We lease laboratory equipment to hospitals and need a floor-standing automatic blood cell counter. From each tube it must count red and white cells, measure haemoglobin and run three finer cell-sorting tests.

Technicians load batches and walk away, add more while it runs, and sometimes need one urgent tube to jump the queue. Tubes stay capped, must be mixed before sampling, and carry a printed code.

Our units change hospitals several times, are used by people who did not choose them, get leaned on, and are wiped daily with disinfectant. Between leases our own technicians clean, repair and re-adjust them. A spill must not reach anything electrical. Nobody may touch moving or piercing parts or see the laser light that such counters commonly use.

Diluent comes in 10 l cartons, 240 × 260 × 250 mm. Reagents come in 1.9 l bottles, 110 × 150 × 140 mm. The machine must hold two cartons, four bottles and its own waste, all changed from the front. It needs its own air and vacuum.

This is a premium product: uptime matters more than purchase price.

| Item | Target or limit |
|---|---|
| Yearly volume | 600 |
| Width × depth × height | 850 × 900 × 2,000 mm |
| Ceiling, covers open | 2,400 mm |
| Mass, filled | 320 kg |
| Tube loading height | 850 to 1,100 mm |
| Tubes | 13 × 75 mm capped; single micro tubes, up to 10.5 mm |
| Force to pierce a cap | up to 20 N |
| Unattended batch | at least 80 tubes |
| Rate | at least 80 tubes an hour |
| Blood drawn per tube | at most 200 µl |
| Mains | 230 V, 720 W |
| Person leaning on a rear cover | 150 N |
| Tilt without falling | 10° |
| Standards | IEC 61010-1; laser class 1 to IEC 60825-1 |

# The design

**Eighty tubes in 850 mm**

The batch size sets the layout. At a 22 mm pitch, 80 tubes in line are 1,760 mm long, twice the allowed width. A ring of them is 560 mm across, which fits, but it fills the deck and mixes finished tubes with new ones. So I put five tubes in a cassette 116 × 22 mm and stack cassettes front to back. There is an input lane on the right and an output lane on the left, both open to the user during a run. The input takes 20 cassettes. The output reports full at 18, which is 90 tubes.

The deck lies at 990 mm. Below it, a stand holds two reagent bays, with the compressor and waste trap behind them. A single full-height frame would save parts, but a leased unit is easier to repair if the analyzer comes off. It stands on four legs, each held to the stand by one M6 screw.

**Moving cassettes over a closed deck**

Conveyor belts would need a transfer at every corner and openings that let blood through. I use a magnet truck under a closed 2.5 mm aluminium deck. Four magnets pull on two stainless inserts in the cassette across a 4.6 mm gap. I estimate 7 N of pull along the deck and 25 N down. On PTFE tape the drag should stay under 3 N. Both figures need a test.

The truck's belts run on 42 mm steppers. At 0.2 N m and a 6.4 mm pitch radius they give 31 N. The input pusher has the same motor with a second shaft end. Twenty full cassettes weigh 3 kg, so at the tape's friction of about 0.1 it needs 3 × 9.81 × 0.1 = 3 N. Its pawls fold on the way back, so a cassette can be set down behind them. A rib in the lane tilts a cassette turned the wrong way.

For mixing, a gripper would have to handle every tube. Instead the truck slides the whole cassette onto a dovetail tongue, which tips it through 135°. The cassette's 0.15 kg acts about 40 mm from the axis, or 0.06 N m. The 3:1 belt gives 0.6 N m.

An urgent tube goes into a two-pocket holder in the front. The holder's arm crosses the lanes when it is out, so it must be drawn in before a cassette can come from the input. The user may have to wait for that, and must mix the tube by hand first, because the holder cannot tip it.

**Piercing without lifting the tube**

A needle alone would lift the tube as it withdraws, so a sprung foot holds the cap down. Foot and needle ride on one upright mast, with two hollow-shaft steppers on one screw. The needle needs 20 N. The foot's motor must hold those 20 N plus 11 N from the spring, 31 N in all. Each motor gives 45 N running.

The needle is 2 mm outside and 0.5 mm inside, free over 120 mm. It buckles at π²EI/L² = π² × 193,000 × 0.78 / 120², about 100 N.

The mast travels 343 mm on two 12 mm rods, enough for all five tubes on the mixer and both single pockets. The needle lies between the rods in plan, with 79 % of the load on the front one. At midspan that rod bends by 24 × 424³ / (48 × 210,000 × 1,018) = 0.2 mm. The traverse has 25 N at its pinion and moves only with the needle home.

**Five portions of blood**

The pump draws 165 µl and lets air follow, because filling the whole line would exceed the limit. A ceramic valve cuts out five portions. Two go to counting baths, where twelve turns of a duplex pump dilute each with 12 × 0.5 = 6 ml. Three go to warmed chambers, then one at a time through a silica flow cell in front of the laser. Each sheath pump holds 1 ml, which lasts 74 s at 13.5 µl/s, longer than the 45 s allowed per tube.

I keep to fifteen solenoid valves on three manifolds. That leaves no mixing with air; off-centre inlets swirl the liquid instead, and this must be proven.

Baths and manifolds are clear acrylic, so a technician can see a clot or bubble. Below them lies a tray of about 2 l with a leak sensor. Dams on the shelves keep liquid from the boards behind them.

**Hands, light and leads**

Opening the hood cuts the stepper motors and the laser. The switch opens within 4 mm of its key's travel, which is 4 × 882 / 654 = 5.4 mm at the shield's lower edge. The lanes stay open during a run, so a light curtain guards the bay between them. In its 8 ms response the needle moves 0.6 mm at 80 mm/s.

The mast's motor leads, sensor leads and wash hoses run in a cable chain of 28 mm bend radius. The blood line rolls in its own loop on a shelf below. The truck's moving motor has a flat cable.

**Making 600 a year**

The large covers are 4 mm ABS, formed over a plug and routed. Injection tools of that size would not pay back at 600. Stand and chassis are laser-cut, folded steel; the stand is welded for stiffness on its castors. Carriages are milled aluminium and most brackets are sawn or laser-cut. Cassettes are moulded ABS: two come with each machine, but filling every input lane takes 12,000 a year.

Motors, pumps, valves, rails, supplies and compressor are bought.

The transport, the bulkhead with its pumps, the liquid shelf and the laser shelf are built separately, then joined on the base. The laser bench is dowelled. After a move, a technician re-centres the lens through a rear hatch with the hood shut.

**Check against the brief**

- **Size:** met, 762 × 794 × 1,803 mm including the mains switch.
- **Ceiling:** met. At its full 60° the hood reaches about 2,130 mm.
- **Mass:** met, a specified 261.5 kg plus 29.4 kg of supplies, 10 kg of waste and 6 kg of cassettes in both lanes, or 307 kg. For a move, can and lanes must be emptied; the 291 kg left, spread evenly, put 73 kg on each castor. On an uneven floor two diagonal castors can carry nearly all of it, 145 kg each, so each is rated at 160 kg, a tenth over that load. Their wheels pass the levelling feet by only 8 mm, so a replacement may be no larger.
- **Loading height:** met, 990 mm at the deck and 1,049 mm at the top of the single-tube holder.
- **Tubes and supplies:** met. The holder has a 13.5 mm and an 11 mm pocket, and the trays take two cartons, four bottles and a waste can, and slide out to the front.
- **Air and vacuum:** to be tested. The compressor has one head for each.
- **Batch:** met for handling, 90 tubes, once the buyer has 18 cassettes; two come with the machine. The waste can stops sampling at 8 l, or 100 ml a tube for 80 tubes; rinse consumption is to be tested.
- **Rate:** to be tested. The longest truck move takes 3 s, so the liquids probably decide it.
- **Blood drawn:** met, 165 µl.
- **Results:** to be tested against known blood. Two baths count red and white cells, a photometer measures haemoglobin and the flow cell runs the three finer tests. One camera reads the codes in the cassettes, another the single tube's.
- **Piercing:** met at the motors, 31 N against 45 N. At the single-tube holder it is to be tested, because the 3 mm steel arm bends by 31 × (130³ − 60³) / (3 × 193,000 × 54) = 2 mm.
- **Power:** to be tested. The compressor takes 300 W and leaves 420 W. The two supplies can give 700 W, so what runs at once must be added up.
- **Leaning:** to be tested. Pushed from the front or back, the rear rail sees 150 × 183 × 23.9 / 14,500 = 45 MPa, which is safe against the steel's 235 MPa. The bonded blocks and shells are to be tested.
- **Tilt:** to be tested. With the castors turned inward the half-base is 253 mm, so sideways the centre of mass may lie up to 253 / tan 10° = 1,430 mm high.
- **Mixing:** met. The machine tips the cassettes; an urgent tube is mixed by hand, as laboratories commonly do at single-tube inlets. A sign over the holder's doorway asks for it, because settled blood gives a false count.
- **Moving parts:** missed at the open lanes and the single-tube holder. A hand can touch the input or output pusher, each with 31 N, or the holder, which has 40 N. Pinching is to be tested. Lanes and holder each need a hinged lid with a safety switch that stops the parts beneath; adding tubes then pauses the transport, which the buyer must still be asked about. The holder's lid must hang on the shield, which swings forward as the hood opens.
- **Spills:** to be tested. The mixer tips its tubes over its own motor, so a folded aluminium cover closes that motor off in front and above. It is open behind, but five broken tubes hold at most 5 × 7 = 35 ml. Spread over only 200 × 100 mm of deck, that is 35,000 / 20,000 = 1.8 mm deep, and the motor hangs over 5 mm above the deck. The input's motor stands behind a wall and under a lid, the holder's behind the bulkhead. The sensors, the light curtain and the label reader are sealed. The holder's sensor board is lacquered, and its plug filled with silicone.
- **Standards:** to be tested. A metal cover and two screens enclose the laser; for class 1, the light that escapes them must be measured, also with the rear hatch open.
- **Cost:** not costed.

Weak spots remain. The 50 mm castors suit laboratory floors; thresholds need a ramp or pallet truck. Alcohol may crack an acrylic shield, so it and the rim glued into its doorway are PETG, which stands alcohol better but scratches sooner. The single-tube holder's guard is still acrylic and must become PETG too. Disinfectants must still be tested and listed, because a cracked shield no longer keeps hands from the needle. No axis has a brake or encoder. The mast's screw has a 4 mm lead on 6 mm diameter and may run back when power fails, so a cut with the needle in a tube needs a test. Opening the hood cuts the motors too, so a spring must hold the needle up in its foot; its force is to be worked out, and adds to the 20 N that the needle's motor must give. The waste can needs emptying three or four times for each full set of liquids.

**Open lanes and a needle that can sink**

The lids with their safety switches and the needle's spring are not yet in the model that follows. Both hold up its release.

design.py (build123d, millimetres) builds the pieces and their assembly, and ends with product, the parts list, where each made piece names the folder of its shop programs. Its other words: bodies: what moves as one, the first standing still; joins: how the copies of a body hold; joints: a tree, each at 0 in the pose drawn; stops: copies that meet at the end of a range; loops: pins that close a linkage; couples: gears, screws, belts and cables; followers: pushed along until they touch; springs: their two ends; cables: drawn only; order: each copy with the way it comes from, and how far; show: about six seconds of the product at work; carries: the load of its use; yearly: how many are made in a year; spec: the ratings, loads, sizes and flows of such a product; drives: what moves each axis; tools: tool points with their payload. Part 1 of 8:

FILE: design.py
"""Blood cell counter with cassette transport, mixer and piercing probe, on its floor stand.

Single pieces are drawn from the machine's datum (floor, centre plane, front of the fascia), as in a skeleton model.
Pieces with several copies are drawn round their own origin. A span is (from, to) along one axis.
"""
import functools
import math
from collections import defaultdict, namedtuple

from build123d import *


WIDTH, DEPTH, HEIGHT, STAND_TOP = 762, 787, 1803, 838
HALF = WIDTH / 2
SIDES = (-1, 1)

STEEL, MILD, STAINLESS = "steel DC01", "mild steel S235", "stainless steel 304"
ALU, ALU_SHEET, ACETAL = "aluminium 6061-T6", "aluminium 5052-H32", "acetal (POM)"
WHITE, WHITE_PAINT, GREY, KICK_GREY = "#e9e1d6 plastic", "#e9e1d6 paint", "#8c98ac plastic", "#73858f plastic"
BLACK, BRIGHT, CHROMATE = "#1d1d20 anodised", "aluminium", "yellow zinc steel"

PITCH = {2: 0.4, 2.5: 0.45, 3: 0.5, 4: 0.7, 5: 0.8, 6: 1, 8: 1.25, 10: 1.5, 12: 1.75}
CLEARANCE = {2: 2.4, 2.5: 2.9, 3: 3.4, 4: 4.5, 5: 5.5, 6: 6.6, 8: 9, 10: 11}
SCREW_LENGTHS = (3, 4, 5, 6, 8, 10, 12, 14, 16, 20, 25, 30, 35, 40, 45, 50)
CAP, BUTTON, FLANGED, SUNK, GRUB = "Cap", "Button", "Flanged", "Countersunk", "Set"  # all go in with thread locker, save in plastics
STANDARD = {CAP: "ISO4762", BUTTON: "ISO7380", SUNK: "ISO10642", GRUB: "ISO4026"}
CAP_HEAD = {2: 3.8, 2.5: 4.5, 3: 5.5, 4: 7, 5: 8.5, 6: 10, 8: 13}
FINE_PITCH, FLOAT = 0.5, 0.7  # the sensors' thread; how far a motor shifts each way in its holes, to tension its belt
NUTS = {"Nut M5": ("ISO4032 M5", 8, 4.7), "Nut M8": ("ISO4032 M8", 13, 6.8), "Nut M10": ("ISO4032 M10", 16, 8.4), "Lock nut M4": ("ISO10511 M4", 7, 5),
        "Thin nut M4": ("ISO4035 M4", 7, 2.2), "Thin nut M5": ("ISO4035 M5", 8, 2.5), "Sensor nut M5": ("ISO4035 M5x0.5", 8, 2.5)}  # standard, flats, height
CLINCH, CLINCH_SHANK = {3: (4.2, 6.3, 1.5), 4: (5.4, 7.9, 2), 5: (6.4, 8.7, 2)}, 0.9  # hole, body, height
DRILL_POINT = 0.3  # height of a 118 degree point over its diameter
LEAD_IN = 0.4  # the chamfer at the mouth of every reamed seat, and on every shaft's end
LINE_D, DOSE_D, HOSE_OD, SUCTION_D, TUBE_D = 1.6, 2.5, 3, 5, 5  # FEP lines; silicone hoses 2.5 x 1.2, 3 x 1.5 and 5 x 3; polyurethane tube 5 x 3
STUB_D, SPIGOT_D, SUCTION_SPIGOT = 1.6, 2, 4  # what each of the three silicone hoses is stretched over, by a third of its bore

X, Y, Z = Vector(1, 0, 0), Vector(0, 1, 0), Vector(0, 0, 1)
CUT, KEEP = Mode.SUBTRACT, Mode.INTERSECT


# ---------------------------------------------------------------- parts list, hole series and fixings

Bore = namedtuple("Bore", "at way d depth kind head")
PIECES, PLACES, BODY_OF, BORES, FIXINGS, JOINS = {}, {}, {}, defaultdict(list), [], []
GAUGE, PRESSED_IN = {}, defaultdict(list)  # sheets that screws go into; the nuts and studs pressed into each copy


def enter(name, entry, at, on):
    PIECES[name], PLACES[name] = entry, list(at or [Location()])
    for k in range(len(PLACES[name])):
        BODY_OF[f"{name}-{k + 1}"] = on if isinstance(on, str) else on[k]

    def keep(function):
        function.piece = name
        return function
    return keep


def made(name, material, finish, at=None, on="frame", gauge=None, **more):
    """Lists a piece of the shop's own, with the places of its copies and the bodies that carry them."""
    GAUGE[name] = gauge
    return enter(name, {"folder": name.lower().replace(" ", "_"), "material": material, "finish": finish, **more}, at, on)


def bought(name, sold_as, material, finish, grams, at=None, on="frame", **more):
    """Lists a unit that is sold as such."""
    return enter(name, {"bought": sold_as, "material": material, "finish": finish, "grams": grams, **more}, at, on)


def one(copy):
    return copy if copy in BODY_OF else copy + "-1"


def every(name):
    return [f"{name}-{k + 1}" for k in range(len(PLACES[name]))]


def place(at, z=Z, x=None):
    """The place whose z axis, and x axis if given, point the ways named."""
    return Plane(at, x_dir=x or (Y if abs(Vector(z).X) > 0.9 else X), z_dir=z).location


def spot_of(copy):
    name, _, k = one(copy).rpartition("-")
    return PLACES[name][int(k) - 1]


def local(spot, point):
    return (spot * Pos(point)).position


def port(copy, point, way):
    """The body of a copy, and a point and a direction of its piece as they lie in the machine."""
    spot = spot_of(copy)
    return BODY_OF[one(copy)], local(spot, point), local(spot, way) - spot.position


def join(a, b, how):
    JOINS.append([one(a), one(b), how])


def bore(copy, at, way, d, depth, kind="drilled", head=0):
    """Adds a hole, given where it lies in the machine, to the hole series of that copy's piece."""
    name, back = one(copy).rpartition("-")[0], spot_of(copy).inverse()
    mouth, tip = local(back, at), local(back, Vector(at) + Vector(way))
    hole = Bore(tuple(round(v, 3) for v in mouth), tuple(round(v, 5) for v in tip - mouth), d, depth, kind, head)
    if hole not in BORES[name]:
        BORES[name].append(hole)
        if kind == "tapped" and "bought" in PIECES[name]:
            PIECES[name].setdefault("threads", []).append(thread(False, d, hole.at, Vector(hole.at) + Vector(hole.way) * depth))


def thread(male, d, start, end, pitch=None):
    return {"male": male, "d": d, "pitch": pitch or PITCH[d], "from": list(start), "to": list(end)}


def another(name, entry, spot, on):
    """One more copy of a standard part, on the body that carries the copy `on`."""
    PIECES.setdefault(name, entry)
    PLACES.setdefault(name, []).append(spot)
    BODY_OF[copy := f"{name}-{len(PLACES[name])}"] = BODY_OF[one(on)]
    return copy


def fastener(style, d, length, head, way, into):
    entry = {"bought": f"{STANDARD[style]} M{d:g}x{length:g}"} if style in STANDARD else {
        "bought": f"flanged button head screw M{d:g} x {length:g}, 10.9", "material": "steel", "finish": "blackened steel", "grams": 0.7, "threads": [thread(True, d, (0, 0, 0), (0, 0, -length))]}
    return another(f"{style} screw M{d:g}x{length:g}", entry, place(head, -way), into)


def nut(name, at, out, *after, travel=12):
    """A nut that stands on a face at `at`. It goes on once the copies `after` are there."""
    copy = another(name, {"bought": NUTS[name][0]}, place(at, out), after[0])
    FIXINGS.append(([copy], [one(c) for c in after], -out, travel))
    return copy


def press_in(copy, sheet, way):
    join(copy, sheet, "press")
    PRESSED_IN[one(sheet)].append((copy, way))


def dowel(d, length, into, spot, way, proud, t):
    """A dowel pressed along way into a plate t thick; it stands `proud` of the face at spot."""
    copy = another(f"Dowel {d}x{length}", {"bought": f"ISO2338 {d}x{length}"}, place(Vector(spot) - way * proud, way), into)
    bore(into, spot, way, d, t, "reamed")
    join(copy, into, "press")
    FIXINGS.append(([copy], [one(into)], way, length))
    return copy


def gauge_of(copy):
    return GAUGE.get(one(copy).rpartition("-")[0])


def socket_for(d, into, spot, way, depth):
    """The thread for a screw: tapped, or a clinch nut behind a sheet that is thinner than the screw."""
    if (t := gauge_of(into)) and t < d:
        bore(into, spot, way, CLINCH[d][0], t)
        press_in(another(f"Clinch nut M{d}", {"bought": f"CLINCH M{d}"}, place(Vector(spot) + way * t, way), into), into, way)
    else:
        bore(into, spot, way, d, depth, "tapped")


def screws(style, d, through, into, way, grip, spots, bite=None, sink=0, depth=None, play=0):
    """Screws at spots on the face of `into`. They point along way, clamp `grip` of the pieces `through`, and bite at least so deep; sink counterbores their heads."""
    through, t = [through] if isinstance(through, str) else list(through), gauge_of(into)
    bite = t + CLINCH[d][2] * (t < d) if t else bite or 1.5 * d
    length = next(v for v in SCREW_LENGTHS if v >= grip + bite - 1e-6)
    copies = []
    for spot in spots:
        head = Vector(spot) - way * grip
        for copy in through:
            bore(copy, head, way, d + 2 * play if play else CLEARANCE[d], grip, "countersunk" if style == SUNK else "clear", 2.24 * d + 0.1 if style == SUNK else 0)
            if sink:
                bore(copy, head - way * sink, way, CAP_HEAD[d] + 0.5, sink, "counterbored")
        socket_for(d, into, spot, way, depth or length - grip + 2 * PITCH[d])
        copies.append(fastener(style, d, length, head, way, into))
    FIXINGS.append((copies, [one(c) for c in through + [into]], way, length))


def set_screw(d, hub, shaft, tip, way, wall):
    """A set screw through `wall` of the hub, its point on the shaft at tip."""
    length = max(v for v in SCREW_LENGTHS if v <= max(wall, 3))
    bore(hub, Vector(tip) - way * wall, way, d, wall + d / 2, "tapped", head=-1)
    FIXINGS.append(([fastener(GRUB, d, length, Vector(tip) - way * length, way, hub)], [one(hub), one(shaft)], way, length))


def drill_holes(name):
    """Cuts the hole series of the piece in hand."""
    tools = []
    for at, way, d, depth, kind, head in BORES[name]:
        r = d / 2
        if kind == "tapped" and "bought" not in PIECES[name] and not head:
            core, floor = (d - PITCH[d]) / 2, depth + 2 * PITCH[d]
            side = [(r, 0), (r, depth), (core, depth), (core, floor), (0, floor + 2 * core * DRILL_POINT)]
        elif kind == "countersunk":
            side = [(head / 2, 0), (r, head / 2 - r), (r, depth), (0, depth)]
        elif kind == "blind":
            side = [(r, 0), (r, depth), (0, depth + d * DRILL_POINT)]
        elif kind == "reamed":
            side = [(r + LEAD_IN, 0), (r, LEAD_IN), (r, depth), (0, depth)]
        else:
            over = 0.05 * (kind == "clear")
            side = [(r, -over), (r, depth + over), (0, depth + over)]
        section = Face(Wire.make_polygon([(u, 0, v) for u, v in [(0, side[0][1]), *side]]))
        tools.append(Solid.revolve(section, 360, Axis.Z).moved(place(at, Vector(way))))
    if tools:
        add(tools, mode=CUT)


# ---------------------------------------------------------------- sketches and features

def across(axis, at):
    """The sketch plane square to an axis: (y, z) on x, (x, z) on y, (x, y) on z."""
    return {"x": Plane.YZ.offset(at), "y": Plane.XZ.offset(-at), "z": Plane.XY.offset(at)}[axis]


WAY = {"x": X, "y": Y, "z": Z}


def span(middle, size):
    return middle - size / 2, middle + size / 2


def mid(ends):
    return (ends[0] + ends[1]) / 2


def size(ends):
    return abs(ends[1] - ends[0])


def flipped(ends, side=-1):
    return tuple(sorted(side * v for v in ends))


def grown(ends, by):
    return ends[0] - by, ends[1] + by


def rect(u, v, r=0):
    return [(u[0], v[0], r), (u[1], v[0], r), (u[1], v[1], r), (u[0], v[1], r)]


def outline(plane, corners):
    """A sketch through corners (u, v) or (u, v, radius)."""
    with BuildSketch() as sketch:
        points = [c[:2] for c in corners]
        turning = sum(a[0] * b[1] - a[1] * b[0] for a, b in zip(points, points[1:] + points[:1]))
        Polygon(*(points if turning > 0 else points[::-1]), align=None)
        for radius in {c[2] for c in corners if len(c) > 2 and c[2]}:
            spots = [Vector(c[:2]) for c in corners if c[2:] == (radius,)]
            fillet([v for v in sketch.vertices() if any((Vector(v) - s).length < 1e-4 for s in spots)], radius)
    return plane * sketch.sketch


def prism(axis, ends, corners, mode=Mode.ADD):
    extrude(outline(across(axis, ends[0]), corners), amount=ends[1] - ends[0], dir=WAY[axis], mode=mode)


def block(xs, ys, zs, mode=Mode.ADD):
    with Locations((mid(xs), mid(ys), mid(zs))):
        Box(size(xs), size(ys), size(zs), mode=mode)


def discs(axis, ends, d, centres=((0, 0),), mode=Mode.ADD):
    with BuildSketch(across(axis, ends[0])) as sketch:
        with Locations(*centres):
            Circle(d / 2)
    extrude(sketch.sketch, amount=ends[1] - ends[0], dir=WAY[axis], mode=mode)


def turned(corners, mode=Mode.ADD):
    """Revolves a half section (radius, z) about z."""
    revolve(outline(Plane.XZ, corners), Axis.Z, mode=mode)


def round_bar(d, ends):
    """A shaft or dowel along z, with its lead-ins."""
    with BuildPart() as bar:
        discs("z", ends, d)
        chamfer(bar.edges().filter_by(GeomType.CIRCLE), LEAD_IN)
    return bar.part


def flange(start, end, out, up, t, height, angle=90):
    """Bends a leg toward `up` from the sheet's edge start-end, which lies on its outer face. The inside radius is t; height is measured outside."""
    start, end, a = Vector(start), Vector(end), math.radians(angle)
    leg = (height - 2 * t * (1 - math.cos(a))) / math.sin(a)
    arc = lambda r, turn: (r * math.sin(turn), 2 * t - r * math.cos(turn))
    tip = lambda r: (arc(r, a)[0] + leg * math.cos(a), arc(r, a)[1] + leg * math.sin(a))
    with BuildSketch(Plane(start, x_dir=out, z_dir=out.cross(up))) as section:
        with BuildLine():
            ThreePointArc(*[arc(2 * t, a * k / 2) for k in range(3)])
            Polyline(arc(2 * t, a), tip(2 * t), tip(t), arc(t, a))
            ThreePointArc(*[arc(t, a * k / 2) for k in (2, 1, 0)])
            Line(arc(t, 0), arc(2 * t, 0))
        make_face()
    extrude(section.sketch, amount=(end - start).length, dir=end - start)


def pan(axis, face, up, t, us, vs, legs):
    """A sheet whose outer face lies at `face`, with legs (low u, high u, low v, high v) bent toward up (1 or -1). Sizes are outside."""
    plane, inset = across(axis, face), [2 * t * bool(h) for h in legs]
    u, v = (us[0] + inset[0], us[1] - inset[1]), (vs[0] + inset[2], vs[1] - inset[3])
    prism(axis, sorted((face, face + up * t)), rect(u, v))
    short = [t / 2 * bool(h) for h in legs]  # legs end short of a neighbour's bend
    uu, vv = (u[0] + short[0], u[1] - short[1]), (v[0] + short[2], v[1] - short[3])
    edges = [((u[0], vv[0]), (u[0], vv[1]), -plane.x_dir), ((u[1], vv[0]), (u[1], vv[1]), plane.x_dir),
             ((uu[0], v[0]), (uu[1], v[0]), -plane.y_dir), ((uu[0], v[1]), (uu[1], v[1]), plane.y_dir)]
    for (a, b, out), height in zip(edges, legs):
        if height:
            flange(plane.from_local_coords(a), plane.from_local_coords(b), out, WAY[axis] * up, t, height)


def walk(start, heading, steps, inset=0, fine=None):
    """Points (u, v, heading) along tangent lines (length) and arcs (radius, degrees; left is positive), moved `inset` to the right. Each step gives its middle and end, or a point every `fine`."""
    (u, v), a, points = start, math.radians(heading), []
    points.append((u, v, a))
    for step in steps:
        turn = math.radians(step[1]) if isinstance(step, tuple) else 0
        length = step[0] * abs(turn) if turn else step
        count = max(round(length / fine), 1) if fine else 2
        for _ in range(count):
            chord = 2 * step[0] * math.sin(abs(turn) / count / 2) if turn else length / count
            u, v, a = u + chord * math.cos(a + turn / count / 2), v + chord * math.sin(a + turn / count / 2), a + turn / count
            points.append((u, v, a))
    return [(u + inset * math.sin(a), v - inset * math.cos(a), a) for u, v, a in points]


def curve(points):
    """Draws the lines and arcs of a walk."""
    for a, b, c in zip(points[::2], points[1::2], points[2::2]):
        Line(a[:2], c[:2]) if abs(a[2] - c[2]) < 1e-9 else ThreePointArc(a[:2], b[:2], c[:2])


def closed(plane, points, *corners):
    """A sketch bounded by a walk and by straight lines back through corners."""
    with BuildSketch(plane) as sketch:
        with BuildLine():
            curve(points)
            Polyline(points[-1][:2], *corners, points[0][:2])
        make_face()
    return sketch.sketch


def band(plane, start, heading, steps, t):
    """A sketch of a sheet's section: a walk, and the same walk t to its right."""
    left, right = walk(start, heading, steps), walk(start, heading, steps, t)
    with BuildSketch(plane) as sketch:
        with BuildLine():
            curve(left)
            curve(right)
            Line(left[0][:2], right[0][:2])
            Line(left[-1][:2], right[-1][:2])
        make_face()
    return sketch.sketch


def slope(degrees):
    return math.tan(math.radians(degrees))


def other_hand(function):
    return mirror(function, about=Plane.YZ)


def make_screw(name):
    """A socket screw to its standard: it bears on z = 0 and points to -z."""
    style, _, sizes = name.split()
    d, length = map(float, sizes[1:].split("x"))
    tip = [(d / 2, 0.12 * d - length), (0.38 * d, -length), (0, -length)]
    head = {CAP: [(0, d), (0.45 * CAP_HEAD[d], d), (CAP_HEAD[d] / 2, 0.9 * d), (CAP_HEAD[d] / 2, 0), (d / 2, 0)],
            BUTTON: [(0, 0.55 * d), (0.4 * d, 0.55 * d), (0.75 * d, 0.35 * d), (0.95 * d, 0.08 * d), (0.95 * d, 0), (d / 2, 0)],
            FLANGED: [(0, 0.55 * d), (0.4 * d, 0.55 * d), (0.85 * d, 0.23 * d), (1.15 * d, 0.2 * d), (1.15 * d, 0), (d / 2, 0)],
            SUNK: [(0, 0), (1.12 * d, 0), (d / 2, -0.62 * d)], GRUB: [(0, 0), (d / 2, 0)]}[style]
    with BuildPart() as screw:
        turned(head + tip)
        with BuildSketch(Plane.XY.offset(head[0][1])):
            RegularPolygon({CAP: 0.4, GRUB: 0.25}.get(style, 0.31) * d, 6, major_radius=False)
        extrude(amount=-0.4 * d, mode=CUT)
    return screw.part


def make_nut(name):
    """A nut to its standard, standing on z = 0."""
    d, (_, flats, high) = int(name.split("M")[-1]), NUTS[name]
    with BuildPart() as piece:
        with BuildSketch():
            RegularPolygon(flats / 2, 6, major_radius=False)
        extrude(amount=0.8 * d if name.startswith("Lock") else high)
        discs("z", (0, high), flats - 0.4)
        discs("z", (0, high), d, mode=CUT)
    return piece.part


def make_dowel(name):
    d, length = map(float, name.split()[-1].split("x"))
    return round_bar(d, (0, length))


def make_clinch_nut(name):
    d = int(name[-1])
    hole, body, high = CLINCH[d]
    with BuildPart() as piece:
        turned([(d / 2, -CLINCH_SHANK), (hole / 2, -CLINCH_SHANK), (hole / 2, 0), (body / 2, 0), (body / 2, high), (d / 2, high)])
    return piece.part


# ================================================================ covers

COVER = 4  # wall of the formed covers
STRIP_Z, FASCIA_Z, SILL = (846, 912), (912, 1040), 1045
FASCIA_BACK, FASCIA_EDGE, DRAFT = 68, 10, 2
FASCIA_START, FASCIA_LEAN = (8.4, 890), 9
FASCIA_STEPS = [27.5, (330, -16), (34, -81), 60]
STATION_X, NOTCH_W, NOTCH_FRONT = 155, 56, 34  # the single-tube station
NOTCH_FLARE, NOTCH_DROP = 26, 16  # thumb room beside the notch: trimmed out, not dished
STRIP_FRONT, STRIP_BACK, STRIP_HALF, STRIP_EDGE = 12, 60, 378, 6
SWITCH_AT, SWITCH_MOUTH, SWITCH_FLOOR, SWITCH_DEEP = (86, 876), (54, 36), (46, 28), 16
SWITCH_CUT, POWER_LAMP = (30, 16), (47, 861)

HOOD_START, HOOD_LEAN = (74.6, 1130), 7
HOOD_STEPS = [176, (140, -7), (800, -12), (330, -28), (210, -32), (520, -16.9), 300]
HOOD_CROWN = (1800, 540)  # radius across the hood, at the front and on top
HOOD_HALF, HOOD_DRAFT, HOOD_EDGE, HOOD_BACK, HOOD_BROW = 237, 1.05, 14, 606, 1275
SHIELD_BACK, SHIELD_CORNER, SHIELD_T, SHIELD_SILL = 190, 45, COVER, 1102
LAMP_XS, LAMP_Z, LAMP_D = (84, 126, 168), 1357, 8

HOOD_END = walk(HOOD_START, 90 + HOOD_LEAN, HOOD_STEPS)[-1]
CROWN = round(HOOD_END[1] - (HOOD_END[0] - HOOD_BACK) * math.tan(HOOD_END[2]))
ARCH_STEPS = [(HOOD_CROWN[1], -25), (250, -43), (365, -22)]
SEAM_X, SEAM_GAP, WING_X, WING_EDGE = 156, 4.5, 238.5, 9
WING_START, WING_LEAN = (577, 985), 3.5
WING_STEPS = [(3600, 4.5), (1200, 8), (300, 30), (200, 29), 260]


def hood_side(y, inset=0):
    """Half the hood's width on its drafted side wall."""
    return HOOD_HALF - inset - slope(HOOD_DRAFT) * (HOOD_BACK - y)


def hood_normal(side):
    return (X * side - Y * slope(HOOD_DRAFT)).normalized()


def hood_front(x, z):
    """The point of the hood's bowed front at x and z, and its normal there."""
    y, _, heading = min(walk(HOOD_START, 90 + HOOD_LEAN, HOOD_STEPS, fine=0.25), key=lambda p: abs(p[1] - z))
    out = Vector(0, -math.sin(heading), math.cos(heading))
    normal = X * (x / HOOD_CROWN[0]) + out * math.sqrt(1 - (x / HOOD_CROWN[0]) ** 2)
    return Vector(0, y, z) + (normal - out) * HOOD_CROWN[0], normal


@functools.cache
def hood_form(inset=0):
    """The front hood as a solid, running on past its trimmed edges; with inset, the room inside."""
    stations, arcs = walk(HOOD_START, 90 + HOOD_LEAN, HOOD_STEPS, inset, fine=30), []
    for y, z, heading in stations:
        part = min(max((math.pi / 2 - heading) / math.radians(80), 0), 1)
        part = part * part * (3 - 2 * part)
        radius = 1 / ((1 - part) / HOOD_CROWN[0] + part / HOOD_CROWN[1]) - inset
        reach = HOOD_HALF + 12
        sag = radius - math.sqrt(radius ** 2 - reach ** 2)
        ends = [(side * reach, y + sag * math.sin(heading), z - sag * math.cos(heading)) for side in SIDES]
        arcs.append(Wire([Edge.make_three_point_arc(ends[0], (0, y, z), ends[1])]))
    with BuildPart() as form:
        add(Solid.extrude(Shell.make_loft(arcs).face(), (Y - Z) * 700))
        prism("z", (SILL - 20, HEIGHT), [(side * hood_side(y, inset), y) for side, y in ((-1, 0), (1, 0), (1, HOOD_BACK + 40), (-1, HOOD_BACK + 40))], KEEP)
        crown = form.faces().filter_by(GeomType.BSPLINE).sort_by(SortBy.AREA)[-1]
        fillet(crown.edges().sort_by(SortBy.LENGTH)[-2:], HOOD_EDGE - inset)
    return form.part


HOOD_TRIM = [(0, HOOD_BROW), (SHIELD_BACK, HOOD_BROW, SHIELD_CORNER), (SHIELD_BACK, SILL + 0.5), (HOOD_BACK, SILL + 0.5), (HOOD_BACK, HEIGHT), (0, HEIGHT)]
HOOD_RELIEF = 97  # the side walls' rear edges are cut back to this radius about the hinge, and swing clear of the rear hoods' corners


@made("Front hood", "ABS", WHITE, on="hood")
def make_front_hood():
    with BuildPart() as hood:
        add(hood_form())
        prism("x", (-HALF, HALF), HOOD_TRIM, KEEP)
        add(hood_form(COVER), mode=CUT)
        discs("x", (-HALF, HALF), 2 * HOOD_RELIEF, [PIVOT], CUT)
        drill_holes("Front hood")
    return hood.part


def arch(inset=0, foot=SILL):
    """The right half of the rear hood's arch, from the crown down to foot."""
    shoulder = walk((0, CROWN), 0, ARCH_STEPS)[-1][1]
    return walk((0, CROWN), 0, ARCH_STEPS + [shoulder - foot], inset)


@functools.cache
def wing_form(inset=0):
    """The right shell of the rear hood as a solid, running on past its trimmed edges."""
    low, far, inner = WING_START[1] + 20, DEPTH + 40, SEAM_X - 30
    with BuildPart() as cheek:
        faces = [walk(WING_START, 90 - WING_LEAN, WING_STEPS, inset + (x - WING_X) * slope(DRAFT)) for x in (inner - 10, HALF + 10)]
        loft([closed(across("x", x), face, (far + 10, face[-1][1]), (far + 10, face[0][1])) for x, face in zip((inner - 10, HALF + 10), faces)], ruled=True)
    with BuildPart() as form:
        extrude(closed(across("y", 0), arch(inset, low), (0, low)), amount=far, dir=Y)
        add(cheek.part, mode=KEEP)
        block((0, inner), (0, far), (low, HEIGHT), CUT)
        rim = [e for e in form.edges() if e.bounding_box().max.Y < HOOD_BACK and e.center().X > inner + 1 and e.center().Z > low + 1]
        on_arch = closed(across("y", 0), arch(inset, low), (0, low)).wire()
        fillet([e for e in rim if on_arch.distance_to(Vector((e @ 0.5).X, 0, (e @ 0.5).Z)) < 0.01], WING_EDGE - inset)
    return form.part


WING_TRIM = [(WING_X, 0), (HALF + 5, 0), (HALF + 5, DEPTH), (SEAM_X + 0.5, DEPTH), (SEAM_X + 0.5, HOOD_BACK + SEAM_GAP), (WING_X, HOOD_BACK + SEAM_GAP, 3)]


@functools.cache
def wing():
    with BuildPart() as shell:
        add(wing_form())
        prism("z", (SILL + 0.5, HEIGHT), WING_TRIM, KEEP)
        add(wing_form(COVER), mode=CUT)
    return shell.part


@made("Rear hood right", "ABS", WHITE)
def make_rear_hood_right():
    return wing()


@made("Rear hood left", "ABS", WHITE)
def make_rear_hood_left():
    return other_hand(wing())


BEACON_W, BEACON_T, BEACON_FOOT, REAR_T = 72, 12, 1650, 2
REAR_Y = DEPTH - REAR_T
BEACON_Y = (REAR_Y - BEACON_T, REAR_Y)
TOP_ANGLE = math.degrees(math.asin((SEAM_X - 0.5) / HOOD_CROWN[1]))


@made("Top cover", "ABS", WHITE)
def make_top_cover():
    left = walk((0, CROWN), 180, [(HOOD_CROWN[1], TOP_ANGLE)])[-1]
    with BuildPart() as cover:
        extrude(band(across("y", HOOD_BACK + SEAM_GAP), left[:2], TOP_ANGLE, [(HOOD_CROWN[1], -2 * TOP_ANGLE)], COVER), amount=DEPTH - HOOD_BACK - SEAM_GAP, dir=Y)
        block(span(0, BEACON_W + 2), (BEACON_Y[0] - 1, DEPTH), (BEACON_FOOT, HEIGHT), CUT)
    return cover.part


@made("Beacon", "acrylic", "clear")
def make_beacon():
    """An edge-lit light guide."""
    with BuildPart() as beacon:
        prism("y", BEACON_Y, [(-BEACON_W / 2, BEACON_FOOT, 3), (BEACON_W / 2, BEACON_FOOT, 3), (BEACON_W / 2, HEIGHT, 30), (-BEACON_W / 2, HEIGHT, 30)])
        drill_holes("Beacon")
    return beacon.part


SHIELD_FRONT, SHIELD_R, SHIELD_FLAT = 54.5, 14, 6
SHIELD_Z = (FASCIA_Z[1] + 1, HOOD_BROW - 1)
SHIELD_BOW = 6.5  # degrees of the bowed front, to each side
DOORWAY_W, DOORWAY_TOP, DOORWAY_R, DOORWAY_RIM = NOTCH_W, 1140, 8, (2, 8)  # the holder passes with over 3.5 a side, three times the hood's play


def shield_path():
    """Start, heading and steps of the shield's outer face in plan, from the rear of its right wing round the front."""
    def steps(wing_length, bow):
        corner = (SHIELD_R, SHIELD_BOW + HOOD_DRAFT - 90)
        return [wing_length, corner, SHIELD_FLAT, (bow, -2 * SHIELD_BOW), SHIELD_FLAT, corner, wing_length]
    start, heading, wing_length, bow = (hood_side(SHIELD_BACK - 1), SHIELD_BACK - 1), -90 - HOOD_DRAFT, 100, 1800
    for _ in range(8):  # the bow's middle lies on the centre plane, at the shield's front
        x, y, _ = walk(start, heading, steps(wing_length, bow))[7]
        wing_length, bow = wing_length + y - SHIELD_FRONT, bow + x / math.sin(math.radians(SHIELD_BOW))
    return start, heading, steps(wing_length, bow)


def doorway():
    """The plane that touches the shield's outer face at the single-tube station."""
    x, y, a = min(walk(*shield_path(), fine=0.5), key=lambda p: abs(p[0] - STATION_X))
    return Plane((x, y, 0), x_dir=(-math.cos(a), -math.sin(a), 0), z_dir=(-math.sin(a), math.cos(a), 0))


@made("Shield", "PETG", "dark smoked clear", on="hood")
def make_shield():
    wing_front = walk(*shield_path())[2][1] + 4
    with BuildPart() as shield:
        extrude(band(across("z", SHIELD_Z[0]), *shield_path(), SHIELD_T), amount=size(SHIELD_Z), dir=Z)
        prism("x", (-HALF, HALF), [(0, SHIELD_Z[0]), (wing_front, SHIELD_Z[0]), (wing_front, SHIELD_SILL, 8), (SHIELD_BACK - 1, SHIELD_SILL, 8),
                                  (SHIELD_BACK - 1, SHIELD_Z[1], SHIELD_CORNER - 1), (0, SHIELD_Z[1])], KEEP)
        extrude(outline(doorway(), rect(span(0, DOORWAY_W), (SHIELD_Z[0] - 20, DOORWAY_TOP), DOORWAY_R)), amount=3 * SHIELD_T, both=True, mode=CUT)
        drill_holes("Shield")
    return shield.part


@made("Doorway rim", "PETG", "dark smoked clear", [doorway().offset(-SHIELD_T - 0.2 - DOORWAY_RIM[1]).location], "hood")
def make_doorway_rim():
    """Lines the tube holder's doorway on the inside. Its depth is 8 mm."""
    t, deep = DOORWAY_RIM
    leg, corner = DOORWAY_TOP - DOORWAY_R - SHIELD_Z[0], (DOORWAY_R + t, -90)
    with BuildPart() as rim:
        extrude(band(Plane.XY, (-DOORWAY_W / 2 - t, SHIELD_Z[0]), 90, [leg, corner, DOORWAY_W - 2 * DOORWAY_R, corner, leg], t), amount=deep, dir=Z)
    return rim.part


join("Doorway rim", "Shield", "glue")
SIGN = (48, 18, 0.4)


@bought("Mixing sign", "self-adhesive polycarbonate sign 48 x 18, printed on its back, asks for the tube to be mixed by hand", "PC", "white plastic", 0.4, [doorway().location * Pos(0, DOORWAY_TOP + 20, 0.05)], "hood")
def make_mixing_sign():
    with BuildPart() as sign:
        prism("z", (0, SIGN[2]), rect(span(0, SIGN[0]), span(0, SIGN[1]), 2))
    return sign.part


join("Mixing sign", "Shield", "glue")


def fascia_profile(inset=0):
    return walk(FASCIA_START, 90 + FASCIA_LEAN, FASCIA_STEPS, inset)


PIP_FRONT, PIP_W, PIP_FOOT = 8, (17, 24), 1000  # the pointer in front of the notch


@functools.cache
def fascia_form(inset=0):
    profile = fascia_profile(inset)
    back = profile[-1][0]
    reach = lambda y: HALF - inset - (FASCIA_BACK - y) * slope(1)
    with BuildPart() as form:
        extrude(closed(across("x", -HALF - 5), profile, (back, profile[0][1])), amount=WIDTH + 10, dir=X)
        prism("z", (STAND_TOP, SILL + 10), [(-reach(-10), -10), (reach(-10), -10), (reach(back + 5), back + 5), (-reach(back + 5), back + 5)], KEEP)
        ends = [e for e in form.edges() if e.bounding_box().size.X < 5 and e.center().Y < back - 1 and e.center().Z > profile[0][1] + 1]
        fillet(ends, FASCIA_EDGE - inset)
        nose, root, top = PIP_W[0] / 2 - inset, PIP_W[1] / 2 - inset, profile[-3][1] - 1
        with BuildPart(mode=Mode.PRIVATE) as pip:
            prism("z", (PIP_FOOT, top), [(STATION_X - nose, PIP_FRONT + inset, nose - 0.5), (STATION_X + nose, PIP_FRONT + inset, nose - 0.5), (STATION_X + root, NOTCH_FRONT + 8), (STATION_X - root, NOTCH_FRONT + 8)])
            fillet(pip.edges().group_by(Axis.Z)[-1].sort_by(Axis.Y)[:-1], COVER + 1 - inset)
        add(pip.part)
    return form.part


FASCIA_NOTCH = [(STATION_X - NOTCH_W / 2, NOTCH_FRONT, 3.5), (STATION_X + NOTCH_W / 2, NOTCH_FRONT, 3.5), (STATION_X + NOTCH_W / 2, FASCIA_BACK - NOTCH_DROP, 6),
                (STATION_X + NOTCH_W / 2 + NOTCH_FLARE, FASCIA_BACK + 8), (STATION_X - NOTCH_W / 2 - NOTCH_FLARE, FASCIA_BACK + 8), (STATION_X - NOTCH_W / 2, FASCIA_BACK - NOTCH_DROP, 6)]


@made("Fascia", "ABS", GREY)
def make_fascia():
    with BuildPart() as fascia:
        add(fascia_form())
        block((-HALF, HALF), (-10, FASCIA_BACK), (FASCIA_Z[0] + 0.5, SILL), KEEP)
        add(fascia_form(COVER), mode=CUT)
        prism("z", (FASCIA_Z[1] - 25, SILL), FASCIA_NOTCH, CUT)
        drill_holes("Fascia")
    return fascia.part


bore("Fascia", (STATION_X, PIP_FRONT + PIP_W[0] / 2, fascia_profile()[-3][1] - 0.9), -Z, 6, 0.4, "blind")  # the dimple in the pointer's top


def tapered(axis, ends, us, vs, taper, r=0):
    """A drafted block: us and vs hold at ends[0], and each side has come in by taper at ends[1]."""
    return loft([outline(across(axis, at), rect(grown(us, -by), grown(vs, -by), r and r - by)) for at, by in zip(ends, (0, taper))], ruled=True, mode=Mode.PRIVATE)


@functools.cache
def strip_form(inset=0):
    front, back = STRIP_FRONT + inset, STRIP_BACK + 20
    rise = lambda y: (y - STRIP_BACK) * slope(DRAFT) - inset
    with BuildPart() as form:
        add(tapered("y", (back, front), grown((-STRIP_HALF, STRIP_HALF), rise(back)), (STRIP_Z[0] - rise(back), STRIP_Z[1] + 30), rise(back) - rise(front)))
        fillet([e for e in form.edges() if e.center().Y < back - 1 and e.center().Z < STRIP_Z[1] + 20], STRIP_EDGE - inset)
        mouth = [grown(span(c, w), 0.8 * inset) for c, w in zip(SWITCH_AT, SWITCH_MOUTH)]
        add(tapered("y", (front, front + SWITCH_DEEP), *mouth, (SWITCH_MOUTH[0] - SWITCH_FLOOR[0]) / 2, 7 + 0.8 * inset), mode=CUT)
        rims = [e for e in form.edges() if e.bounding_box().size.Y < 0.01 and abs(e.center().X - SWITCH_AT[0]) < 40 and abs(e.center().Z - SWITCH_AT[1]) < 23]
        fillet([e for e in rims if e.center().Y > front + 1], 1 + inset)
        fillet(form.faces().sort_by(Axis.Y)[0].inner_wires()[0].edges(), COVER + 0.8 - inset)
    return form.part


SWITCH_HOLE = rect(span(SWITCH_AT[0], SWITCH_CUT[0]), span(SWITCH_AT[1], SWITCH_CUT[1]), 2.2)


@made("Switch strip", "ABS", WHITE)
def make_switch_strip():
    with BuildPart() as strip:
        add(strip_form())
        block((-HALF, HALF), (0, STRIP_BACK), (STAND_TOP, STRIP_Z[1]), KEEP)
        add(strip_form(COVER), mode=CUT)
        prism("y", (STRIP_FRONT, STRIP_BACK), SWITCH_HOLE, CUT)
        drill_holes("Switch strip")
    return strip.part


TRIM_T, TRIM_R, TRIM_INNER = 3, 7, 356


def side_trim(side):
    name = "Side trim " + ("left", "right")[side > 0]
    steps = [HALF - TRIM_INNER - TRIM_R, (TRIM_R, -90), SILL - TRIM_R - FASCIA_Z[0] + 6]
    section = band(across("y", FASCIA_BACK + 0.5), (TRIM_INNER, SILL), 0, steps, TRIM_T)
    with BuildPart() as trim:
        extrude(section if side > 0 else mirror(section, Plane.YZ, mode=Mode.PRIVATE), amount=DEPTH - FASCIA_BACK - 0.5, dir=Y)
        drill_holes(name)
    return trim.part


@made("Side trim left", "ABS", GREY)
def make_side_trim_left():
    return side_trim(-1)


@made("Side trim right", "ABS", GREY)
def make_side_trim_right():
    return side_trim(1)


# ================================================================ floor stand

STAND_HALF, STAND_Y, PANEL, PANEL_Z = 373, (53, 778), 2, (52, 815)
FLOOR_Z, TOP_Z, TOP_FRONT = (70, 74), (STAND_TOP - COVER - 3, STAND_TOP - COVER), 24
STAND_INSIDE = (PANEL - STAND_HALF, STAND_HALF - PANEL)
BAY_X, BAY_BACK = (16, 355), 536  # each reagent bay lies between two inner walls
RIM_HALF, RIM_Y, RIM_FOOT, RIM_EDGE, RIM_CORNER = 378.5, (7, 785.5), 798, 12, 13
HOSE_WAY, HOSE_D = (110, 600), 54  # hoses and leads between stand and analyzer
HAND_HOLES = [rect(flipped((110, 260), s), (42, 150), 12) for s in SIDES]  # from the bays, a hand reaches the screws of fascia and switch strip
BAY_MID, BAY_HIGH = mid(BAY_X), mid((FLOOR_Z[1], TOP_Z[0]))


@made("Stand floor", MILD, WHITE_PAINT)
def make_stand_floor():
    with BuildPart() as floor:
        pan("z", FLOOR_Z[1], -1, size(FLOOR_Z), STAND_INSIDE, (STAND_Y[0], STAND_Y[1] - 3), (26, 26, 0, 26))
        drill_holes("Stand floor")
    return floor.part


@made("Stand top", MILD, WHITE_PAINT)
def make_stand_top():
    with BuildPart() as top:
        pan("z", TOP_Z[1], -1, size(TOP_Z), STAND_INSIDE, (TOP_FRONT, STAND_Y[1] - 3), (35, 35, 0, 35))
        discs("z", TOP_Z, HOSE_D + 12, [HOSE_WAY], CUT)  # room for the rim's grommet
        for hole in HAND_HOLES:
            prism("z", TOP_Z, hole, CUT)
        drill_holes("Stand top")
    return top.part


@made("Stand side", STEEL, WHITE_PAINT, [place((s * STAND_HALF, 0, mid(PANEL_Z)), Z * s, X * s) for s in SIDES], gauge=PANEL)
def make_stand_side():
    with BuildPart() as panel:
        pan("x", 0, -1, PANEL, STAND_Y, span(0, size(PANEL_Z)), (0, 24, 0, 0))
        drill_holes("Stand side")
    return panel.part


@made("Stand back", STEEL, WHITE_PAINT)
def make_stand_back():
    ys = (STAND_Y[1], STAND_Y[1] + PANEL)
    with BuildPart() as back:
        prism("y", ys, rect(grown(STAND_INSIDE, -2), (PANEL_Z[0], RIM_FOOT - 1), 4))
        with BuildSketch(across("y", ys[0])) as vents:
            with Locations((0, 230), (0, 680)):  # the compressor's air comes in below and leaves above
                with GridLocations(130, 16, 4, 6):
                    SlotOverall(110, 6)
        extrude(vents.sketch, amount=PANEL, dir=Y, mode=CUT)
        drill_holes("Stand back")
    return back.part


screws(BUTTON, 4, "Stand back", "Stand side-1", -Y, PANEL, [(14 - STAND_HALF, STAND_Y[1], mid(PANEL_Z) + k * 320) for k in (-1, 0, 1)], 4)
screws(BUTTON, 4, "Stand back", "Stand side-2", -Y, PANEL, [(STAND_HALF - 14, STAND_Y[1], mid(PANEL_Z) + k * 320) for k in (-1, 0, 1)], 4)
WALL_FACES = [(-BAY_X[1], -1), (-BAY_X[0], 1), (BAY_X[0], -1), (BAY_X[1], 1)]  # x of each inner wall's face, and the way its flanges point


@made("Bay wall", STEEL, WHITE_PAINT, [place((x, 0, BAY_HIGH), Z * s, X * s) for x, s in WALL_FACES], gauge=PANEL)
def make_bay_wall():
    """The flanges of the middle two meet as the centre post."""
    ys, tall = grown((STAND_Y[0], BAY_BACK), -2 * PANEL), span(0, TOP_Z[0] - FLOOR_Z[1])
    with BuildPart() as wall:
        prism("x", (0, PANEL), rect(ys, tall))
        for y, out in zip(ys, (-Y, Y)):
            flange((0, y, tall[0] + 36), (0, y, tall[1] - 36), out, X, PANEL, BAY_X[0])
        drill_holes("Bay wall")
    return wall.part


for panel in every("Stand side"):  # spot welds
    join(panel, "Stand floor", "weld")
    join(panel, "Stand top", "weld")
for wall in every("Bay wall"):  # stitch welds
    join(wall, "Stand floor", "weld")
    join(wall, "Stand top", "weld")


@functools.cache
def rim_form(inset=0):
    low, top = RIM_FOOT - 20, STAND_TOP - inset
    spread = lambda z: (RIM_FOOT - z) * slope(1.1) - inset
    with BuildPart() as form:
        add(tapered("z", (low, top), grown((-RIM_HALF, RIM_HALF), spread(low)), grown(RIM_Y, spread(low)), spread(low) - spread(top), RIM_CORNER + 1 + spread(low)))
        fillet(form.edges().group_by(Axis.Z)[-1], RIM_EDGE - inset)
    return form.part


@made("Stand rim", "ABS", GREY)
def make_stand_rim():
    with BuildPart() as rim:
        add(rim_form())
        split(bisect_by=Plane.XY.offset(RIM_FOOT))
        add(rim_form(COVER), mode=CUT)
        discs("z", (TOP_Z[1], STAND_TOP), HOSE_D, [HOSE_WAY], CUT)
        for hole in HAND_HOLES:
            prism("z", (TOP_Z[1], STAND_TOP), hole, CUT)
        drill_holes("Stand rim")
    return rim.part


CASTOR_AT = [(s * 275, y) for y in (102, 713) for s in SIDES]  # a wheel sweeps 48 round its stem, and passes the raised foot by 8
FOOT_AT = [(s * 342, y) for y in (70, 745) for s in SIDES]
CASTOR, WHEEL_D, WHEEL_W, TRAIL = "swivel castor 50 x 28, stem M10 x 15, 160 kg", 50, 28, 22
CASTOR_PLACES = [place((x, y, FLOOR_Z[0]), Z, -Y) for x, y in CASTOR_AT]
AXLE_Z = WHEEL_D / 2 - FLOOR_Z[0]


@bought("Castor fork", CASTOR, "zinc steel", "zinc steel", 160, CASTOR_PLACES, threads=[thread(True, 10, (0, 0, 0), (0, 0, 15))])
def make_castor_fork():
    with BuildPart() as fork:
        turned([(0, 15), (4, 15), (5, 14), (5, 0), (18, 0, 2), (18, -14), (0, -14)])
        for side in SIDES:
            prism("y", flipped((WHEEL_W / 2 + 0.5, WHEEL_W / 2 + 3), side), [(-9, -10), (9, -10), (TRAIL + 9, AXLE_Z, 6), (TRAIL, AXLE_Z - 12, 6), (-9, -22)])
        discs("y", span(0, WHEEL_W + 8), 8, [(TRAIL, AXLE_Z)])
    return fork.part


@bought("Castor wheel", CASTOR, "polyurethane", "grey rubber", 70, CASTOR_PLACES)
def make_castor_wheel():
    with BuildPart() as wheel:
        discs("y", span(0, WHEEL_W), WHEEL_D, [(TRAIL, AXLE_Z)])
        fillet(wheel.edges().filter_by(GeomType.CIRCLE), 5)
        discs("y", span(0, WHEEL_W), 8.05, [(TRAIL, AXLE_Z)], CUT)
    return wheel.part


@bought("Levelling foot", "levelling foot M10 x 80, base 36", "zinc steel", "zinc steel", 110, [Pos(x, y, 0) for x, y in FOOT_AT], threads=[thread(True, 10, (0, 0, 22), (0, 0, 95))])
def make_levelling_foot():
    with BuildPart() as foot:
        turned([(0, 0), (18, 0), (18, 5), (8, 14), (5, 14), (5, 94), (4, 95), (0, 95)])
        with BuildSketch(Plane.XY.offset(14)):
            RegularPolygon(7, 6, major_radius=False)
        extrude(amount=8)
    return foot.part


for k, (x, y) in enumerate(CASTOR_AT, 1):
    bore("Stand floor", (x, y, FLOOR_Z[0]), Z, CLEARANCE[10], size(FLOOR_Z), "clear")
    nut("Nut M10", (x, y, FLOOR_Z[1]), Z, f"Castor fork-{k}")
for k, (x, y) in enumerate(FOOT_AT, 1):  # the lower nut sets the height and carries; the upper one locks it
    bore("Stand floor", (x, y, FLOOR_Z[0]), Z, CLEARANCE[10], size(FLOOR_Z), "clear")
    nut("Nut M10", (x, y, FLOOR_Z[0]), -Z, f"Levelling foot-{k}")
    FIXINGS[-1] = (*FIXINGS[-1][:2], -Z, 35)  # it runs down from the stem's tip
    nut("Nut M10", (x, y, FLOOR_Z[1]), Z, f"Levelling foot-{k}", "Stand floor", travel=24)

# ---------------------------------------------------------------- doors

DOOR_X, DOOR_Z, DOOR_FRONT, DOOR_BOW, DOOR_PLATE = (2.5, STAND_HALF), (55, 796), 13, 4300, (47.5, 49.5)
BOND = 0.15  # the skins sit on a bead of elastic adhesive, 0.15 mm thick, which takes up their growth
DOOR_EDGE, KICK_Z, KICK_BOW = 6, 176, 2600  # the kick panel's top curves up toward the hinges
GRIP_Z, GRIP_DEEP, GRIP_ACROSS, GRIP_ALONG = 675, 14, 70, 260
GRIP_WINDOW = [(10, GRIP_Z - 62, 4), (33, GRIP_Z - 24, 60), (33, GRIP_Z + 24, 60), (10, GRIP_Z + 62, 4)]  # fingers hook behind the dish's rim; a formed skin has no undercut, so the pocket is routed
HINGE_ZS, DOOR_SWING = (mid(DOOR_Z) - 300, mid(DOOR_Z) + 300), 105
DOORS = ("left door", "right door")


@functools.cache
def door_form(kick, inset=0):
    """The right door's skin, or its kick panel, as a solid that runs on behind the door's plate."""
    def face(y):
        by = inset + (DOOR_PLATE[0] - y) * slope(DRAFT)
        xs, radius = grown(DOOR_X, -by), KICK_BOW + (0.5 + by) * (1 if kick else -1)
        smile = [(x, KICK_Z + KICK_BOW - math.sqrt(radius ** 2 - x * x)) for x in (xs[0], mid(xs), xs[1])]
        level = DOOR_Z[0] + by if kick else DOOR_Z[1] - by
        with BuildSketch(across("y", y)) as sketch:
            with BuildLine():
                ThreePointArc(*smile)
                Polyline(smile[2], (xs[1], level), (xs[0], level), smile[0])
            make_face()
        return sketch.sketch
    back = DOOR_PLATE[0] + 20
    with BuildPart() as form:
        loft([face(back), face(0)], ruled=True)
        extrude(closed(across("z", 0), walk((0, DOOR_FRONT + inset), 0, [(DOOR_BOW - inset, 6)]), (HALF + 80, back + 5), (0, back + 5)), amount=STAND_TOP, dir=Z, mode=KEEP)
        if not kick:
            radius = GRIP_ALONG + inset
            half = math.sqrt(radius ** 2 - (GRIP_ALONG - GRIP_ACROSS) ** 2)
            with BuildSketch(Plane((0, DOOR_FRONT + GRIP_DEEP - GRIP_ACROSS, GRIP_Z), x_dir=-X, z_dir=Y)) as spindle:
                with BuildLine():
                    ThreePointArc((0, -half), (GRIP_ACROSS + inset, 0), (0, half))
                    Line((0, -half), (0, half))
                make_face()
            revolve(spindle.sketch.rotate(Axis((0, DOOR_FRONT + GRIP_DEEP - GRIP_ACROSS, 0), Z), 45), Axis((0, DOOR_FRONT + GRIP_DEEP - GRIP_ACROSS, 0), Z), mode=CUT)
            fillet([e for e in form.edges() if e.bounding_box().size.X > 20 and e.bounding_box().size.Z > 100], 12 - inset)
        fillet([e for e in form.edges() if e.center().Y < back - 1 and not (e.bounding_box().size.X > 20 and e.bounding_box().size.Z > 100)
                and any(f.bounding_box().max.Y > back - 1 and any(e.is_same(k) for k in f.edges()) for f in form.faces())], DOOR_EDGE - inset)
    return form.part


@functools.cache
def door_shell(kick):
    with BuildPart() as shell:
        add(door_form(kick))
        split(bisect_by=across("y", DOOR_PLATE[0] - BOND))
        add(door_form(kick, COVER), mode=CUT)
        if not kick:
            prism("y", (0, DOOR_PLATE[0]), GRIP_WINDOW, CUT)
    return shell.part


@made("Door skin left", "ABS", WHITE, on=DOORS[0])
def make_door_skin_left():
    return other_hand(door_shell(False))


@made("Door skin right", "ABS", WHITE, on=DOORS[1])
def make_door_skin_right():
    return door_shell(False)


@made("Kick panel left", "ABS", KICK_GREY, on=DOORS[0])
def make_kick_panel_left():
    return other_hand(door_shell(True))


@made("Kick panel right", "ABS", KICK_GREY, on=DOORS[1])
def make_kick_panel_right():
    return door_shell(True)


CONCEALED_HINGE_CUP = 35  # cup diameter, bored in the door
CONCEALED_HINGE_DEPTH = 11.5  # cup depth
CONCEALED_HINGE_FLANGE = 62  # cup flange, overall along the door's edge
CONCEALED_HINGE_SY = 48  # cup screws, apart
CONCEALED_HINGE_SZ = 6  # cup screws, from the cup's middle, away from the door's edge
CONCEALED_HINGE_EDGE = -13  # cup's rim from the cabinet side's inner face, into the opening (minus: over the side's edge)
CONCEALED_HINGE_HX = 39.5  # plate's screws from the door's back face
CONCEALED_HINGE_HY = 32  # plate's screws, apart
CONCEALED_HINGE_HOLE = 4.2  # screw hole, opened out for M4
CONCEALED_HINGE_PX = 8.6  # pin's depth in the door
CONCEALED_HINGE_PZ = -10.2  # pin from the cabinet side's inner face
CONCEALED_HINGE_PIN = 14.8  # pin length
CONCEALED_HINGE_RISE = 0  # height of the mounting plate (0: the flat one)

def make_concealed_hinge_arm():
    z = CONCEALED_HINGE_PZ + 11  # the neck, just clear of the open door
    with BuildPart() as arm:
        with BuildSketch(Plane.XY):  # mounting plate
            with Locations((CONCEALED_HINGE_HX, 0)):
                SlotOverall(CONCEALED_HINGE_HY + 14, 14, rotation=90)
                Rectangle(38, 16)
        extrude(amount=2 + CONCEALED_HINGE_RISE)
        with Locations((CONCEALED_HINGE_HX, CONCEALED_HINGE_HY / 2, 2 + CONCEALED_HINGE_RISE), (CONCEALED_HINGE_HX, -CONCEALED_HINGE_HY / 2, 2 + CONCEALED_HINGE_RISE)):
            Hole(CONCEALED_HINGE_HOLE / 2)
        with Locations((CONCEALED_HINGE_HX - 3, 0, 7 + CONCEALED_HINGE_RISE)):
            Box(46, 13, 10)
        fillet(arm.edges().filter_by(Axis.X).group_by(Axis.Z)[-1], 1.5)
        with Locations((CONCEALED_HINGE_HX - 17, 0, 12 + CONCEALED_HINGE_RISE), (CONCEALED_HINGE_HX + 8, 0, 12 + CONCEALED_HINGE_RISE)):  # screws for side and depth
            Cylinder(3.2, 1.6)
            Box(5, 1, 1.6, mode=Mode.SUBTRACT)
        with BuildSketch(Plane.XZ):  # neck, cranked up to the arm
            Polygon((-CONCEALED_HINGE_PX - 2.1, z), (3, z), (CONCEALED_HINGE_HX - 25, 5 + CONCEALED_HINGE_RISE), (CONCEALED_HINGE_HX - 25, 12 + CONCEALED_HINGE_RISE), (5, z + 5), (-CONCEALED_HINGE_PX - 2.1, z + 5), align=None)
            with Locations((-CONCEALED_HINGE_PX - 1.35, CONCEALED_HINGE_PZ + 6)):
                Rectangle(1.5, 12)
            with Locations((-CONCEALED_HINGE_PX, CONCEALED_HINGE_PZ)):
                Circle(1.5)
        extrude(amount=3.8, both=True)
        with Locations(Location((-CONCEALED_HINGE_PX, 0, CONCEALED_HINGE_PZ), (90, 0, 0))):
            Cylinder(1.03, 10, mode=Mode.SUBTRACT)
    return arm.part


def make_concealed_hinge_cup():
    middle = CONCEALED_HINGE_EDGE + CONCEALED_HINGE_CUP / 2
    with BuildPart() as cup:
        with BuildSketch(Plane.YZ):  # flange, on the door's back face
            with Locations((0, middle)):
                Circle(CONCEALED_HINGE_CUP / 2 + 1.2)
            with Locations((0, middle + CONCEALED_HINGE_SZ)):
                SlotOverall(CONCEALED_HINGE_FLANGE, 13)
            with Locations((-CONCEALED_HINGE_SY / 2, middle + CONCEALED_HINGE_SZ), (CONCEALED_HINGE_SY / 2, middle + CONCEALED_HINGE_SZ)):
                Circle(CONCEALED_HINGE_HOLE / 2, mode=Mode.SUBTRACT)
        extrude(amount=1.2)
        with Locations(Location((-CONCEALED_HINGE_DEPTH / 2, 0, middle), (0, 90, 0))):
            Cylinder(CONCEALED_HINGE_CUP / 2, CONCEALED_HINGE_DEPTH)
        with Locations(Location((1.2, 0, middle), (0, -90, 0))):
            Cylinder(CONCEALED_HINGE_CUP / 2 - 0.6, CONCEALED_HINGE_DEPTH + 0.7, align=(Align.CENTER, Align.CENTER, Align.MIN), mode=Mode.SUBTRACT)
        with Locations(Location((-CONCEALED_HINGE_PX, 0, CONCEALED_HINGE_PZ), (90, 0, 0))):
            Cylinder(1, CONCEALED_HINGE_PIN)
    return cup.part


HINGE_PLATE_T, HINGE_CUP_T = 2, 1.2
CUP_X = BAY_X[1] - CONCEALED_HINGE_EDGE - CONCEALED_HINGE_CUP / 2
HINGE, HINGE_PLACES = "concealed cup hinge 35 mm, full overlay, self-closing, 105 deg", [place((s * BAY_X[1], DOOR_PLATE[1], z), X * -s, Y) for s in SIDES for z in HINGE_ZS]
bought("Hinge arm", HINGE, "mild steel", "nickel-plated steel", 48, HINGE_PLACES)(make_concealed_hinge_arm)
bought("Hinge cup", HINGE, "mild steel", "nickel-plated steel", 19, HINGE_PLACES, [door for door in DOORS for z in HINGE_ZS])(make_concealed_hinge_cup)


@made("Door plate", STEEL, WHITE_PAINT, [place((0, 0, mid(DOOR_Z)), Z * s, X * s) for s in SIDES], DOORS, size(DOOR_PLATE))
def make_door_plate():
    with BuildPart() as plate:
        prism("y", DOOR_PLATE, rect(grown(DOOR_X, -0.5), span(0, size(DOOR_Z) - 1), DOOR_EDGE))
        discs("y", DOOR_PLATE, CONCEALED_HINGE_CUP + 0.2, [(CUP_X, z - mid(DOOR_Z)) for z in HINGE_ZS], CUT)
        drill_holes("Door plate")
    return plate.part


for k, (side, hand) in enumerate(zip(SIDES, ("left", "right"))):
    join(f"Door skin {hand}", f"Door plate-{k + 1}", "glue")
    join(f"Kick panel {hand}", f"Door plate-{k + 1}", "glue")
    for n, z in enumerate(HINGE_ZS):
        screws(BUTTON, 4, f"Hinge cup-{2 * k + n + 1}", f"Door plate-{k + 1}", -Y, HINGE_CUP_T, [(side * (CUP_X - CONCEALED_HINGE_SZ), DOOR_PLATE[1], v) for v in span(z, CONCEALED_HINGE_SY)], 3)
        screws(BUTTON, 4, f"Hinge arm-{2 * k + n + 1}", f"Bay wall-{3 * k + 1}", X * side, HINGE_PLATE_T, [(side * BAY_X[1], DOOR_PLATE[1] + CONCEALED_HINGE_HX, v) for v in span(z, CONCEALED_HINGE_HY)], 3)

# ---------------------------------------------------------------- reagent trays

SLIDE, SLIDE_L, SLIDE_H, SLIDE_T, TRAY_TRAVEL = "ball-bearing drawer slide 45 x 450, three-quarter extension, hold-in detent, 45 kg", 450, 45, 12.7, 340
